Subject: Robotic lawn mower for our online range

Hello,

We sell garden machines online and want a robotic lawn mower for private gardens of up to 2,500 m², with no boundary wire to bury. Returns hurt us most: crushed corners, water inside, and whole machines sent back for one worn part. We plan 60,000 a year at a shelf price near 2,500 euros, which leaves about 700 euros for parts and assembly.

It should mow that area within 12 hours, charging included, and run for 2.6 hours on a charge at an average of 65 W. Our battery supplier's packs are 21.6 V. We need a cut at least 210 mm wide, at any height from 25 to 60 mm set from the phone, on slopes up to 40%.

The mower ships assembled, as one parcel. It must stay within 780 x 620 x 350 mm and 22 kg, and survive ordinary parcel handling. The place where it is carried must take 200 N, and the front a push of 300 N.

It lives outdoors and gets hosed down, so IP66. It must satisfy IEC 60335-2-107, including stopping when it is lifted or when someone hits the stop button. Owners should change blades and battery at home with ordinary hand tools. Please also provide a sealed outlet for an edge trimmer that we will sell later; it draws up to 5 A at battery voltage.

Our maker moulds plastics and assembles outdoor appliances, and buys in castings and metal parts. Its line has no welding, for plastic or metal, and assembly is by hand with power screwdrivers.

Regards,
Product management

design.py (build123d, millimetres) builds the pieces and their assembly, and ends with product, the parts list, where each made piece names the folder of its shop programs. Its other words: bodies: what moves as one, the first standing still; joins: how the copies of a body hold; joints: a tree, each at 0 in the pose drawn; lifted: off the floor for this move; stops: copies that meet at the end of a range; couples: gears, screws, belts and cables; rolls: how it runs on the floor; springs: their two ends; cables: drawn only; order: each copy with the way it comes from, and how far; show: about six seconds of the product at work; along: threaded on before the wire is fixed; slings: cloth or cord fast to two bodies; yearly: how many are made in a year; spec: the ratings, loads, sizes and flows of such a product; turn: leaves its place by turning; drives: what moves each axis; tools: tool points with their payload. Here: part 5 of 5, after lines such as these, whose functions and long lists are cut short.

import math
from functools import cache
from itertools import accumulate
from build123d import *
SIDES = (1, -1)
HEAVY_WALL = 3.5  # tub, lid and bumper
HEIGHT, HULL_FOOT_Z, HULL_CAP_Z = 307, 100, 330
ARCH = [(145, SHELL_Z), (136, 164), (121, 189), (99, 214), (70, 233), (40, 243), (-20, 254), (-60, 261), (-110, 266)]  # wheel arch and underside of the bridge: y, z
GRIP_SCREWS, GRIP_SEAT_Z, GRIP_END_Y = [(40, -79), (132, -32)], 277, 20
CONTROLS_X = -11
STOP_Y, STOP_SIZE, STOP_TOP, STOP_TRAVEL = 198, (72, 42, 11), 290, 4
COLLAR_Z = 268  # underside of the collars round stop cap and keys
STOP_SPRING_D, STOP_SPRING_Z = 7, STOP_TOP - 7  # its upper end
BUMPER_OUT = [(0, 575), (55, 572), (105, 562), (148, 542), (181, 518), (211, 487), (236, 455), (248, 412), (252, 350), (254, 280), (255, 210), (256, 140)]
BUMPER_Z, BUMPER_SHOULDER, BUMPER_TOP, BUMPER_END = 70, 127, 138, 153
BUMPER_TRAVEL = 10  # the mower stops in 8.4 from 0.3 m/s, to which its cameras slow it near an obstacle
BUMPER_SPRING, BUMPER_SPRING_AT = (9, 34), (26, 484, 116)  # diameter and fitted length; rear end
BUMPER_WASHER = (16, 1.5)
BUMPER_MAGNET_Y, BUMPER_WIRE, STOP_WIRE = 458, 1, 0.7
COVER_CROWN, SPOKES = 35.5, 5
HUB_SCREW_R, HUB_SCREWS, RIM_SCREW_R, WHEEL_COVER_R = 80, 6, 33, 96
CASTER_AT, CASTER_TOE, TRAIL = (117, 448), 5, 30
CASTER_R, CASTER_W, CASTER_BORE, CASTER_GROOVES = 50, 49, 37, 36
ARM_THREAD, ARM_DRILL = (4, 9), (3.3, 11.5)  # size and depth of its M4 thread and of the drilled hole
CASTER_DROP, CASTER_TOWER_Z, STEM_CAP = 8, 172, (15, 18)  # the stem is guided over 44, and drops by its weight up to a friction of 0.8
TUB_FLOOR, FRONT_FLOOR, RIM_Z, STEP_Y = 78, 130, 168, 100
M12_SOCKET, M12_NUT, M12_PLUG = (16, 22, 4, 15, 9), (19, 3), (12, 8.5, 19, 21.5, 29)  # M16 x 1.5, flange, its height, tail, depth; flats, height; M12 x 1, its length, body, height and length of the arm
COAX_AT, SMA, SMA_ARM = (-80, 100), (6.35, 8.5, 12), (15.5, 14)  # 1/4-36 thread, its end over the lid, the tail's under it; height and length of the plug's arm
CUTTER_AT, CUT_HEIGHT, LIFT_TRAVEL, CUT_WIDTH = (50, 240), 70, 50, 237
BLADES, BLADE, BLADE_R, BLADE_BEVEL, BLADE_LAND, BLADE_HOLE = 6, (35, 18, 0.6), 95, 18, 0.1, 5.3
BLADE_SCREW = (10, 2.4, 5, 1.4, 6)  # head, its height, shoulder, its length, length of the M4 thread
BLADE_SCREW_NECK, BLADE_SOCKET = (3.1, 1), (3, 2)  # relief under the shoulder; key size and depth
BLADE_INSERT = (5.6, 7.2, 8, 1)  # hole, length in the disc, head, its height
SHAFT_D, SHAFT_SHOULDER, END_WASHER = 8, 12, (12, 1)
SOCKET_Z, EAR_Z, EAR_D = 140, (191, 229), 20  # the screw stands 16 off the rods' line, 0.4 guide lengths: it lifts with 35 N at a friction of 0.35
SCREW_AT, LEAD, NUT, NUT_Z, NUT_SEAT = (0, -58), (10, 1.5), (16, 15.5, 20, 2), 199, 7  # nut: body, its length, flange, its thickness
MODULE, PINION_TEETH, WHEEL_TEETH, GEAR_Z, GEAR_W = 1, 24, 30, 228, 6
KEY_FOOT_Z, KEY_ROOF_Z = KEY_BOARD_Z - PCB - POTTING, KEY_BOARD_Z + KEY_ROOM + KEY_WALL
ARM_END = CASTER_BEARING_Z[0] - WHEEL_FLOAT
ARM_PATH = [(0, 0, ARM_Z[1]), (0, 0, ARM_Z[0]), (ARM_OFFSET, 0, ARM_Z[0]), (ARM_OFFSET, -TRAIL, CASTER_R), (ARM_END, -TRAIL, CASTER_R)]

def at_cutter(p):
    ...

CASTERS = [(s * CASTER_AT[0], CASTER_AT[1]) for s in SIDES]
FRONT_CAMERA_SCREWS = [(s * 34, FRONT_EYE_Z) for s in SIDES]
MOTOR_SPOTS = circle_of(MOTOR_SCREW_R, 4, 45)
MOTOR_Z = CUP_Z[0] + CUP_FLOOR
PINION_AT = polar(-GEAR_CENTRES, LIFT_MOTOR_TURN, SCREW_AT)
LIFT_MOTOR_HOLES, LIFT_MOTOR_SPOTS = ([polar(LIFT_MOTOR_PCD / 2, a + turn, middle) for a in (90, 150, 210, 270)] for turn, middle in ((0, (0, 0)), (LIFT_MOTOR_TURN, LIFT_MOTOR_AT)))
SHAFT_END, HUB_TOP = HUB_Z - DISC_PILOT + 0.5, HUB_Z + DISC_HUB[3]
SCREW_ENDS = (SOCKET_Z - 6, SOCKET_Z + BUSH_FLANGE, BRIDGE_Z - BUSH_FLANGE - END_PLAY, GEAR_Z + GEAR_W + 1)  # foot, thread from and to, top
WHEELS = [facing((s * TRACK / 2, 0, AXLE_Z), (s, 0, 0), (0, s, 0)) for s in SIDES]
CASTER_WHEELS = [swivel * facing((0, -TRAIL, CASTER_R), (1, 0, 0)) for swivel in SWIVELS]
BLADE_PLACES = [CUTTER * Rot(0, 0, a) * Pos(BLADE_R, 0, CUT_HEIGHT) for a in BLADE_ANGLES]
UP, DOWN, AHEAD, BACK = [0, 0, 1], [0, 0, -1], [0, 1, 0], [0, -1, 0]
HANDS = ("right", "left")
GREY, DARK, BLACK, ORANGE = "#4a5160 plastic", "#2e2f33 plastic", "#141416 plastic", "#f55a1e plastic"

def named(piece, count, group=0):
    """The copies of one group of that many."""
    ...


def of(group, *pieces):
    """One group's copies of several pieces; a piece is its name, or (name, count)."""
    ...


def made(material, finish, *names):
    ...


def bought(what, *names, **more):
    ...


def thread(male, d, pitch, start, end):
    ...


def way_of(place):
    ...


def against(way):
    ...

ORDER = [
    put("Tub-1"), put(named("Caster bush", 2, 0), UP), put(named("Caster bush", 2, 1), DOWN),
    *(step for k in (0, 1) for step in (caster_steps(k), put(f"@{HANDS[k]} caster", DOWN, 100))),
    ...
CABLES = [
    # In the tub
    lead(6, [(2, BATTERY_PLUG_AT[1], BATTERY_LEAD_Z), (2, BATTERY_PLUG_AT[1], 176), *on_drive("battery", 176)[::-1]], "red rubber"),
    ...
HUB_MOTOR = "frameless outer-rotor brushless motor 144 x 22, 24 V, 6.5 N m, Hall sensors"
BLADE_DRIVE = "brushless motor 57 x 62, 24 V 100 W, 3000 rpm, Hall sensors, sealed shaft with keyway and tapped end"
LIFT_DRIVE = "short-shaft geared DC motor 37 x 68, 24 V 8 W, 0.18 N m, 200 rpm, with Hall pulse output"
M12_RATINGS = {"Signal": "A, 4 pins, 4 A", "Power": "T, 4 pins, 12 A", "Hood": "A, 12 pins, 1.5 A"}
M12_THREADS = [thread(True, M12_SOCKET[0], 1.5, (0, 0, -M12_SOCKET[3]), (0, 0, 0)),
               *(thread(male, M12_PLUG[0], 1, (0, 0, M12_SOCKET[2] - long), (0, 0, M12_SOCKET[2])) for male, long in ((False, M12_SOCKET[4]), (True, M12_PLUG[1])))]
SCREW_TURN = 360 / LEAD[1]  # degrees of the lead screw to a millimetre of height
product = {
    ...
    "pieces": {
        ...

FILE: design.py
        **made("ASA", DARK, "Top cover", "Grip liner", "Wheel cover"),
        **made("ASA", BLACK, "Display pod", "Caster cap", "Antenna pedestal"),
        **made("ASA", "#d8242c plastic", "Stop cap"),
        **made("PP", ORANGE, "Bumper"),
        **made("PC", BLACK, "Visor", "Display window"),  # the window is smoked: it looks black, and the LEDs shine through
        **made("PC", "clear", "Side window", "Front window", "Display rim"),
        **made("PC", "#eef0f2 plastic", "Light guide"),
        **made("PA6-GF30", BLACK, "Rim", "Caster rim", "Tower cap", "Motor cup", "Lift bridge", "Disc", "Key housing"),
        **made("acetal (POM)", "white plastic", "Stem cap", "Lift gear"),
        **made("PA6", "white plastic", "Lift pinion"),
        **made("TPU", "#f55a1e rubber", "Tyre"),
        **made("TPE", "black rubber", "Axle gland"),
        **made("rubber NR", "black rubber", "Caster tyre"),
        **made("rubber EPDM", "black rubber", "Bellows"),
        **made("foam", "black rubber", "Lid seal", "Hatch gasket"),  # closed-cell EPDM sponge, squeezed by 27 and 30%
        **made("silicone", "black rubber", "Key mat"),
        **made("aluminium A380", "black paint", "Hub drum", "Hub cover"),
        **made("aluminium A380", "aluminium", "Axle saddle"),
        **made("aluminium 6061-T6", "aluminium", "Disc hub"),
        **made("aluminium 5052-H32", "aluminium", "Heat spreader"),
        **made("alloy steel 42CrMo4", "blackened steel", "Caster arm"),
        **made("steel C45", "zinc steel", "Axle clamp"),
        **made("galvanised steel DX51D", "zinc steel", "Nose bracket", "Bellows ring"),
        **made("stainless steel 303", "stainless steel", "Lead screw"),
        **made("stainless steel 420", "stainless steel", "Axle", "Blade"),
        **made("bolt steel 23MnB4", "zinc steel", "Blade screw"),  # with a patch of thread lock
        **made("stainless steel 304", "stainless steel", "Bumper spring", "Stop spring"),
        **made("brass C360", "brass", "Lead nut"),
        **made("phosphor bronze", "nickel", "Charging contact"),
        **made("FR4", "green plastic", "Drive board", "Main board", "Transition board", "Key board", "Hall board"),
        **bought("TAPPING 3.9x13", "Lid screw", "Hatch screw", "Wheel cover screw", "Bridge screw", "Bellows screw", "Guard screw", "Pedestal screw", "Nose screw", "Bracket screw",
                 "Shell screw", "Grip screw", "Cover screw", "Pod screw", "Rear screw", "Clip screw"),
        **bought("TAPPING 3.9x16", "Saddle screw"),
        **bought("TAPPING 3.9x19", "Side guard screw"),
        **bought("pan-head tapping screw 3.9 x 9.5 with captive washer 16 x 1.5, stainless", "Bumper screw", material="stainless steel", finish="stainless steel", grams=3.6,
                 threads=[thread(True, 3.9, -1.3, (0, 0, 0), (0, 0, BUMPER_WASHER[1] - 9.5))]),
        **bought("TAPPING 2.9x9.5", "Hall screw", "Board screw", "Antenna screw", "Module screw", "Contact screw", "Key board screw", "Fender screw", "Speaker screw", "Battery plug screw", "Radio screw"),
        **bought("TAPPING 2.9x16", "Drive board screw"),
        **bought("TAPPING 2.9x45", "Tower screw"),
        # The machine screws carry a patch of thread lock
        **bought("ISO7045 M3x6", "Camera screw"),
        **bought("ISO7045 M3x8", "Lift motor screw"),
        **bought("ISO7045 M4x8", "Disc screw"),
        **bought("ISO7045 M4x10", "Blade motor screw"),
        **bought("ISO7045 M4x12", "Hub screw"),
        **bought("ISO7045 M5x12", "Rim screw"),
        **bought("ISO7045 M5x16", "Clamp screw"),
        **bought("pan-head screw M4 x 8 with captive washer 12 x 1, stainless", "End screw", material="stainless steel", finish="stainless steel", grams=2.4, threads=[thread(True, 4, 0.7, (0, 0, 0), (0, 0, END_WASHER[1] - 8))]),
        **bought("parallel key DIN6885 A 2 x 2 x 8, steel C45", "Shaft key", material="steel C45", finish="bright steel", grams=0.24),
        **bought("shaft circlip DIN 471 16 x 1, groove 15.2 x 1.1", "Nut circlip", material="spring steel", finish="blackened spring steel", grams=0.76),
        **bought("pan-head screw M4 x 8 with captive washer 12 x 1 and thread lock, stainless", "Axle screw", material="stainless steel", finish="stainless steel", grams=2.4,
                 threads=[thread(True, 4, 0.7, (0, 0, 0), (0, 0, END_WASHER[1] - 8))]),
        **bought("headed brass heat-set insert M4 x 8.2, knurl 6.3, head 8, for a 5.6 hole", "Blade insert", material="brass", finish="brass", grams=1.2, threads=[thread(False, 4, 0.7, (0, 0, -BLADE_INSERT[1]), (0, 0, BLADE_INSERT[3]))]),
        **bought("sealed ball bearing 6201-2RS, 12 x 32 x 10", "Hub bearing inner ring", "Hub bearing outer ring", material="steel", finish="steel"),
        **bought("sealed ball bearing 608-2RS, 8 x 22 x 7", "Caster bearing inner ring", "Caster bearing outer ring", material="steel", finish="steel"),
        **bought("overmoulded keyed hub motor plug, 9 poles, 15 A, 11 across, with lead and a grommet stem for a 6 mm bore", "Axle plug", material="rubber", finish="black rubber", grams=3),
        **bought("overmoulded keyed hub motor socket, 9 poles, 15 A, angled, with lead", "Axle socket", material="rubber", finish="black rubber", grams=4),
        **bought("blind-mate battery connector, 2 poles 40 A and 4 signal poles, keyed, floating flange, with leads", "Battery plug", material="PA66", finish=BLACK, grams=22),
        **{name: piece for kind, rating in M12_RATINGS.items() for name, piece in {
            **bought(f"circular connector M12 {rating}, panel, front mount, IP67, with leads", f"{kind} socket", material="brass, nickel plated", finish="nickel", grams=20, threads=M12_THREADS[:2]),
            **bought(f"circular cable plug M12 {rating}, angled, IP67, moulded on its lead", f"{kind} plug", material="pa66", finish=BLACK, grams=22, threads=M12_THREADS[2:])}.items()},
        **bought("panel nut M16 x 1.5, 19 across flats, brass", "Socket nut", material="brass, nickel plated", finish="nickel", grams=2.8, threads=[thread(False, M12_SOCKET[0], 1.5, (0, 0, 0), (0, 0, M12_NUT[1]))]),
        **bought("SMA bulkhead socket, IP67, with U.FL lead", "Coax socket", material="brass", finish="gold", grams=4, threads=[thread(True, SMA[0], 0.7, (0, 0, -HEAVY_WALL), (0, 0, SMA[1]))]),
        **bought("panel nut 1/4-36, 8 across flats, brass", "Coax nut", material="brass", finish="gold", grams=0.4, threads=[thread(False, SMA[0], 0.7, (0, 0, 0), (0, 0, 2))]),
        **bought("SMA plug, angled, IP67, crimped on its lead", "Coax plug", material="brass", finish="gold", grams=5, threads=[thread(False, SMA[0], 0.7, (0, 0, SMA[1] - 4), (0, 0, SMA[1]))]),
        **bought("printed antenna 110 x 20, 698 to 2690 MHz, with U.FL lead", "Mobile antenna", material="FR4", finish=BLACK, grams=4),
        **bought("printed antenna 56 x 10, 2.4 and 5 GHz, with U.FL lead", "WiFi antenna", material="FR4", finish=BLACK, grams=1.5),
        **bought("rigid polyurethane potting resin", "Potting", material="resin", finish=BLACK, grams=36),
        **bought("ORING 140x2", "Hub O-ring"),
        **bought("ORING 48x1.5", "Motor O-ring"),
        **bought("ORING 16x2", "Tower O-ring"),
        **bought("ORING 16x1.5", "Socket O-ring"),
        **bought("ORING 6.5x1", "Coax O-ring"),
        **bought("MAGNET 8x3", "Lift magnet", "Height magnet"),
        **bought("MAGNET 6x3", "Stop magnet"),
        **bought("MAGNET 10x5", "Bumper magnet"),
        **bought("rotary shaft seal 12 x 28 x 7, type A, nbr", "Shaft seal", material="rubber", finish="black rubber", grams=7),
        **bought("flanged plain bush 12 x 14 x 9, flange 20, plastic", "Guide bush", material="acetal", finish="grey plastic", grams=0.77),
        **bought("flanged plain bush 8 x 10 x 10, flange 15, plastic", "Caster bush", material="acetal", finish="grey plastic", grams=0.55),
        **bought("flanged plain bush 6 x 8 x 6, flange 12, plastic", "Screw bush", material="acetal", finish="grey plastic", grams=0.3),
        **bought("slotted spring pin ISO 8752 2 x 12", "Arm pin", material="spring steel", finish="blackened steel", grams=0.2),
        **bought("slotted spring pin ISO 8752 2 x 14", "Stem pin", material="spring steel", finish="blackened steel", grams=0.2),
        **bought("rubber grommet for an 8 mm hole, 8 x 5, 1.5 mm panel", "Bay grommet", material="rubber", finish="black rubber", grams=0.5),
        **bought("nylon P-clip 5 mm, 10 wide, M4, black", "Lead clip", material="pa6", finish=BLACK, grams=0.6),
        **bought("self-adhesive foam strip 10 x 60 x 3", "Battery pad", material="foam", finish="black rubber", grams=0.3),
        **bought("closed-cell foam speaker gasket 34 x 40 x 1.5", "Speaker gasket", material="foam", finish="black rubber", grams=0.1),
        **bought("steel spacer sleeve 8.2 x 11 x 12", "Bearing spacer", material="steel", finish="zinc steel", grams=4),
        **bought("round spacer M3 x 3, bore 3.2, outside 6, nylon", "Board spacer", material="nylon", finish="white plastic", grams=0.1),
        **bought("ground stainless guide rod 12 x 102", "Guide rod", material="stainless steel", finish="stainless steel", grams=90),
        **bought("push-in membrane vent for a 9.4 mm hole, 3.5 mm panel", "Vent", material="rubber", finish="black rubber", grams=2),
        **bought("self-adhesive acrylic thermal gap pad 126 x 22 x 3.5", "Thermal pad", material="acrylic rubber", finish="blue rubber", grams=25),
        **bought(HUB_MOTOR, "Hub stator", material="steel", finish="copper", grams=1250),
        **bought(HUB_MOTOR, "Hub rotor", material="steel", finish="nickel", grams=330),
        **bought(BLADE_DRIVE, "Blade motor", material="aluminium", finish="black paint", grams=660, threads=[thread(False, 4, 0.7, (*p, 0), (*p, 8)) for p in MOTOR_SPOTS]),
        **bought(BLADE_DRIVE, "Blade motor shaft", material="steel", finish="steel", grams=60, threads=[thread(False, 4, 0.7, (0, 0, SHAFT_END - MOTOR_Z), (0, 0, SHAFT_END - MOTOR_Z + 8))]),
        **bought(LIFT_DRIVE, "Lift motor", material="steel", finish="zinc steel", grams=195, threads=[thread(False, 3, 0.5, (*p, 0), (*p, -6)) for p in LIFT_MOTOR_HOLES]),
        **bought(LIFT_DRIVE, "Lift motor shaft", material="steel", finish="steel", grams=5),
        **bought("lithium-ion battery pack 21.6 V 10 Ah of twelve 21700 cells, with protection board, 30 A fuse, thermistor and a blind-mate socket sunk in its top", "Battery", material="ABS", finish=BLACK, grams=1300),
        **bought("three-band GNSS antenna 100 mm, active, 3.3 V", "Antenna", material="FR4", finish="#c9a46a plastic", grams=120),
        **bought("small loudspeaker 40 x 5.5, 8 ohm, 1 W, waterproof, with two ears", "Speaker", material="steel", finish=BLACK, grams=12),
        **bought("sealed wide-angle camera module 5 V 1 W", "Side camera", material="aluminium", finish=BLACK, grams=28),
        **bought("sealed camera and time-of-flight module 5 V 3 W", "Front camera", material="aluminium", finish=BLACK, grams=55, threads=[thread(False, 3, 0.5, (x, 0, 0), (x, 0, -7)) for x, _ in FRONT_CAMERA_SCREWS]),
        **bought("sealed 6-pole accessory socket 24 V 5 A with foot", "Trimmer socket", material="PBT", finish=BLACK, grams=22),
        **bought("flexible waterproof white LED strip 5 V 2 W, self-adhesive", "Light strip", material="polyimide", finish="white plastic", grams=6),
        **bought("flexible side-emitting RGB LED strip 2.7 x 1.2, 5 V 1.5 W, self-adhesive", "Status light", material="polyimide", finish="#2038e8 plastic", grams=3),
        **bought("potted LED dot matrix module 116 x 104, 5 V 2 W", "LED matrix", material="FR4", finish=BLACK, grams=60),
    },
    "bodies": {
        "chassis": ["Tub-1"],
        **{f"{hand} wheel": of(k, "Hub rotor", "Hub drum", "Hub cover", ("Hub bearing outer ring", 2), "Shaft seal", "Hub O-ring", ("Hub screw", HUB_SCREWS), "Rim", "Tyre", ("Rim screw", SPOKES),
                               "Wheel cover", ("Wheel cover screw", SPOKES)) for k, hand in enumerate(HANDS)},
        **{f"{hand} caster": of(k, "Caster arm", "Arm pin", ("Caster bearing inner ring", 2), "Bearing spacer", "Axle screw", "Stem cap", "Stem pin", "Lift magnet") for k, hand in enumerate(HANDS)},
        **{f"{hand} caster wheel": of(k, "Caster rim", "Caster tyre", ("Caster cap", 2), ("Caster bearing outer ring", 2)) for k, hand in enumerate(HANDS)},
        "cutting unit": of(0, "Motor cup", ("Guide bush", 4), "Lead nut", "Nut circlip", "Height magnet", "Motor O-ring", "Blade motor", ("Blade motor screw", 4), "Disc guard", ("Guard screw", 4)),
        "disc": of(0, "Blade motor shaft", "Disc hub", "Shaft key", "End screw", "Disc", ("Disc screw", 3), ("Blade insert", BLADES), ("Blade screw", BLADES)),
        **{f"blade {k + 1}": of(k, "Blade") for k in range(BLADES)},
        "lead screw": of(0, "Lead screw", "Lift gear"),
        "lift pinion": of(0, "Lift motor shaft", "Lift pinion"),
        "bumper": of(0, "Bumper", "Bumper magnet"),
        "stop cap": of(0, "Stop cap", ("Stop magnet", 2)),
    },

    "joins": [
        *([*of(k, a, b), how] for k in (0, 1) for a, b, how in (
            ("Hub stator", "Axle", "press"), ("Hub rotor", "Hub drum", "glue"), ("Shaft seal", "Hub cover", "press"), ("Tyre", "Rim", "press"), ("Arm pin", "Caster arm", "press"),
            ("Caster tyre", "Caster rim", "glue"), ("Stem pin", "Caster arm", "press"), ("Stem pin", "Stem cap", "press"))),
        *([ring_, seat, "press"] for k in (0, 1) for ring_, seat in zip(named("Hub bearing outer ring", 2, k), of(k, "Hub cover", "Hub drum"))),
        *([copy, f"Caster rim-{k + 1}", how] for k in (0, 1) for piece, how in (("Caster bearing outer ring", "press"), ("Caster cap", "glue")) for copy in named(piece, 2, k)),
        *([copy, "Tub-1", "press"] for copy in of(0, ("Caster bush", 4), ("Axle gland", 2), "Screw bush")),
        *([copy, "Motor cup-1", "press"] for copy in of(0, ("Guide bush", 4), "Lead nut")),
        *([copy, "Disc-1", "press"] for copy in named("Blade insert", BLADES)),  # knurled, and melted in
        *([copy, "Stop cap-1", "glue"] for copy in named("Stop magnet", 2)),
        *([copy, "Rear panel-1", "glue"] for copy in of(0, "Badge", ("Recess cap", 2))),  # on adhesive tape; they are prised off to reach the screws
        ["Vent-1", "Lid-1", "press"], ["Nut circlip-1", "Lead nut-1", "snap"], ["Shaft key-1", "Blade motor shaft-1", "press"],
        ["Key mat-1", "Key housing-1", "press"], ["Potting-1", "Key housing-1", "glue"], ["Potting-1", "Key board-1", "glue"], ["Status light-1", "Display pod-1", "glue"],
        ["Screw bush-2", "Lift bridge-1", "press"], ["Lift gear-1", "Lead screw-1", "press"], ["Lift pinion-1", "Lift motor shaft-1", "press"], ["Bumper magnet-1", "Bumper-1", "press"],
        *([copy, other, how] for copy in named("Bay grommet", 4) for other, how in (("Body shell-1", "snap"), ("Bay cover-1", "press"))),
        *([copy, "Battery-1", "glue"] for copy in named("Battery pad", 2)),
        *([*of(k, "Axle plug", other), "press"] for k in (0, 1) for other in ("Axle", "Axle socket")),
        ["Side window-1", "Display pod-1", "glue"], ["Side window-2", "Body shell-1", "glue"], ["Height magnet-1", "Motor cup-1", "glue"], ["Thermal pad-1", "Heat spreader-1", "glue"],
        ["Display rim-1", "Display pod-1", "glue"], ["Display window-1", "Display pod-1", "glue"], ["LED matrix-1", "Display window-1", "glue"],
        ["Visor-1", "Nose panel-1", "glue"], ["Front window-1", "Visor-1", "glue"], ["Light guide-1", "Visor-1", "glue"], ["Light strip-1", "Light guide-1", "glue"],
    ],
    "joints": [
        *({"name": f"{hand} drive", "type": "hinge", "on": "chassis", "moves": f"{hand} wheel", "at": list(WHEELS[k].position), "axis": [-1, 0, 0]} for k, hand in enumerate(HANDS)),
        *({"name": f"{hand} swivel", "type": "turn-slide", "on": "chassis", "moves": f"{hand} caster", "at": [*CASTERS[k], FRONT_FLOOR], "axis": UP, "range": {"slide": [-CASTER_DROP, 0], "turn": [-180, 180]}, "lifted": True} for k, hand in enumerate(HANDS)),
        *({"name": f"{hand} caster roll", "type": "hinge", "on": f"{hand} caster", "moves": f"{hand} caster wheel", "at": list(CASTER_WHEELS[k].position), "axis": against(way_of(CASTER_WHEELS[k]))} for k, hand in enumerate(HANDS)),
        {"name": "height", "type": "slide", "on": "chassis", "moves": "cutting unit", "at": [*CUTTER_AT, EAR_Z[0]], "axis": UP, "range": [-LIFT_TRAVEL, 0]},
        {"name": "lead screw", "type": "hinge", "on": "chassis", "moves": "lead screw", "at": [*at_cutter(SCREW_AT), GEAR_Z], "axis": UP},
        {"name": "lift motor", "type": "hinge", "on": "chassis", "moves": "lift pinion", "at": [*at_cutter(PINION_AT), GEAR_Z], "axis": UP},
        {"name": "disc", "type": "hinge", "on": "cutting unit", "moves": "disc", "at": [*CUTTER_AT, MOTOR_Z], "axis": UP},
        *({"name": f"blade {k + 1}", "type": "hinge", "on": "disc", "moves": f"blade {k + 1}", "at": list(place.position), "axis": UP} for k, place in enumerate(BLADE_PLACES)),
        {"name": "bumper", "type": "slide", "on": "chassis", "moves": "bumper", "at": [0, BUMPER_MAGNET_Y, BUMPER_SHOULDER], "axis": AHEAD, "range": [-BUMPER_TRAVEL, 0]},
        {"name": "stop", "type": "slide", "on": "chassis", "moves": "stop cap", "at": [CONTROLS_X, STOP_Y, COLLAR_Z], "axis": UP, "range": [-STOP_TRAVEL, 0]},
    ],
    "stops": [
        {"joint": "height", "at": 0, "between": ["Guide bush-1", "Lift bridge-1"]}, {"joint": "height", "at": -LIFT_TRAVEL, "between": ["Guide bush-3", "Tub-1"]},
        {"joint": "bumper", "at": 0, "between": ["Bumper-1", "Tub-1"]}, {"joint": "bumper", "at": -BUMPER_TRAVEL, "between": ["Bumper-1", "Tub-1"]},
        {"joint": "stop", "at": 0, "between": ["Stop cap-1", "Top cover-1"]}, {"joint": "stop", "at": -STOP_TRAVEL, "between": ["Stop cap-1", "Key housing-1"]},
        *({"joint": f"{hand} swivel.slide", "at": at, "between": of(k, "Stem cap", other)} for k, hand in enumerate(HANDS) for at, other in ((0, "Tower cap"), (-CASTER_DROP, "Caster bush"))),
    ],
    "couples": [
        {"follows": "lead screw", "drive": "height", "ratio": -SCREW_TURN, "between": ["Lead screw-1", "Lead nut-1"]},
        {"follows": "lift motor", "drive": "lead screw", "ratio": -WHEEL_TEETH / PINION_TEETH, "between": ["Lift pinion-1", "Lift gear-1"]},
    ],
    "drives": [
        *({"joint": f"{hand} drive", "by": of(k, "Hub stator", "Hub rotor"), "rated": 6.5, "peak": 13, "speed": 375} for k, hand in enumerate(HANDS)),
        {"joint": "disc", "by": ["Blade motor-1", "Blade motor shaft-1"], "rated": 0.32, "peak": 0.8, "speed": 16200},
        {"joint": "height", "by": ["Lift motor-1", "Lift motor shaft-1"], "rated": 120, "peak": 240, "speed": 4},
    ],
    "tools": [{"on": "Disc-1", "at": [*CUTTER_AT, CUT_HEIGHT], "payload_kg": 0}],
    "rolls": {"along": AHEAD, "wheels": [*([f"{hand} drive", f"Tyre-{k + 1}"] for k, hand in enumerate(HANDS)), *([f"{hand} caster roll", f"Caster tyre-{k + 1}"] for k, hand in enumerate(HANDS))]},
    "slings": [["Bellows-1", "chassis", "cutting unit"]],  # a rubber bellows, clamped to both, which folds and carries nothing
    "springs": [
        *({"copy": f"Bumper spring-{k + 1}", "from": ["chassis", [s * BUMPER_SPRING_AT[0], *BUMPER_SPRING_AT[1:]]],
           "to": ["bumper", [s * BUMPER_SPRING_AT[0], BUMPER_SPRING_AT[1] + BUMPER_SPRING[1], BUMPER_SPRING_AT[2]]]} for k, s in enumerate(SIDES)),
        {"copy": "Stop spring-1", "from": ["chassis", [CONTROLS_X, STOP_Y, KEY_ROOF_Z]], "to": ["stop cap", [CONTROLS_X, STOP_Y, STOP_SPRING_Z]]},
    ],
    # Rails. VPACK, 21.6 V, 30 A: the battery, with its own fuse and protection, through its blind-mate plug to the drive board (XT60; its data lead beside it). The main
    #   switch there makes VBAT of it: the OK key closes it, and the drive board's controller holds it, and lets go after a long press or on a flat battery. Off, nothing is live behind it.
    #   VBAT is charged at 25.2 V, 7 A from the two nose contacts through a 10 A fuse, a switch and an ideal diode, which also wakes the mower in its dock.
    #   VLINK, 7 A fuse: to the transition board and the trimmer socket. VMAIN, 2 A fuse: to the main board.
    #   Drive board: 12 V, 0.1 A for the gate drivers; 5 V, 3 A for the motors' Hall sensors; 3.3 V for its controller. Main board: 3.8 V, 3 A for the processor module;
    #   5 V, 3 A for the cameras; 3.3 V for the receiver. Transition board: 5 V, 3 A for keys, display, status light and headlight; 3.3 V for the Hall boards.
    # Hub motors, 4 A, 8 A peak: a bridge each on the drive board, by a lead with phases and Hall sensors to the plug on the hollow axle. Blade motor, 4 A, 9 A peak: the third
    #   bridge, by a lead with a free loop. All three brake electrically. Lift motor, limited to 0.64 A, and its pulses: a DRV8871 on the drive board; the lead screw holds the height.
    # Caster and bumper sensors: a lead from each Hall board to the transition board, and on by copper through the safety lead to the drive board's controller, which has a tilt
    #   sensor of its own. Height sensor: to the transition board, which talks to the main board, and that to the drive board.
    # Cameras, antennas and speaker: a lead each to the main board. Headlight and trimmer socket: switched on the transition board. Display and status light: from the key board.
    # Stop button: two Hall switches on the key board, with supply cores of their own, each feed a line (RUN1, RUN2) through the hood lead and the safety lead. Either line
    #   falling, as at any broken core, clears a latch on the drive board, which cuts the supply of all upper gate drives, the lift motor's inputs and the trimmer until
    #   the OK key is pressed. No motor can then be driven, and the lower transistors short the windings to brake disc and wheels.
    "cables": CABLES,
    "order": ORDER,
    "show": [
        {"move": {"height": -40, "disc": 720}, "seconds": 1.5},
        {"move": {"roll": 700, "disc": 3600}, "seconds": 2.5, "steady": True},
        {"move": {"bumper": -BUMPER_TRAVEL}, "seconds": 0.3},
        {"move": {"bumper": 0, "right swivel.turn": 170, "left swivel.turn": -170}, "seconds": 0.7},
        {"move": {"roll": 400, "height": 0, "disc": 5040}, "seconds": 1.5},
        {"move": {"stop": -STOP_TRAVEL}, "seconds": 0.3},
    ],
    "spec": {"size": [550, 698, HEIGHT], "grams": 19800, "volts": 21.6, "watts": 65, "run_hours": 2.6, "ip": 66,
             "loads": [{"on": "Grip liner-1", "newtons": 200, "way": UP, "at": [0, GRIP_SCREWS[0][1], ARCH[-1][1] - 2]}, {"on": "Bumper-1", "newtons": 300, "way": BACK, "at": [*BUMPER_OUT[0], 100]}]},
}
for name, threads in {
    "Caster arm": [thread(False, ARM_THREAD[0], 0.7, ARM_PATH[-1], (ARM_END + ARM_THREAD[1], -TRAIL, CASTER_R))],
    "Lead screw": [thread(True, *LEAD, (0, 0, SCREW_ENDS[1]), (0, 0, SCREW_ENDS[2]))],
    "Lead nut": [thread(False, *LEAD, (0, 0, 0), (0, 0, NUT[1] + NUT[3]))],
    "Blade screw": [thread(True, 4, 0.7, (0, 0, -BLADE_SCREW[3] - BLADE_SCREW_NECK[1]), (0, 0, -BLADE_SCREW[3] - BLADE_SCREW[4]))],
}.items():
    product["pieces"][name]["threads"] = threads
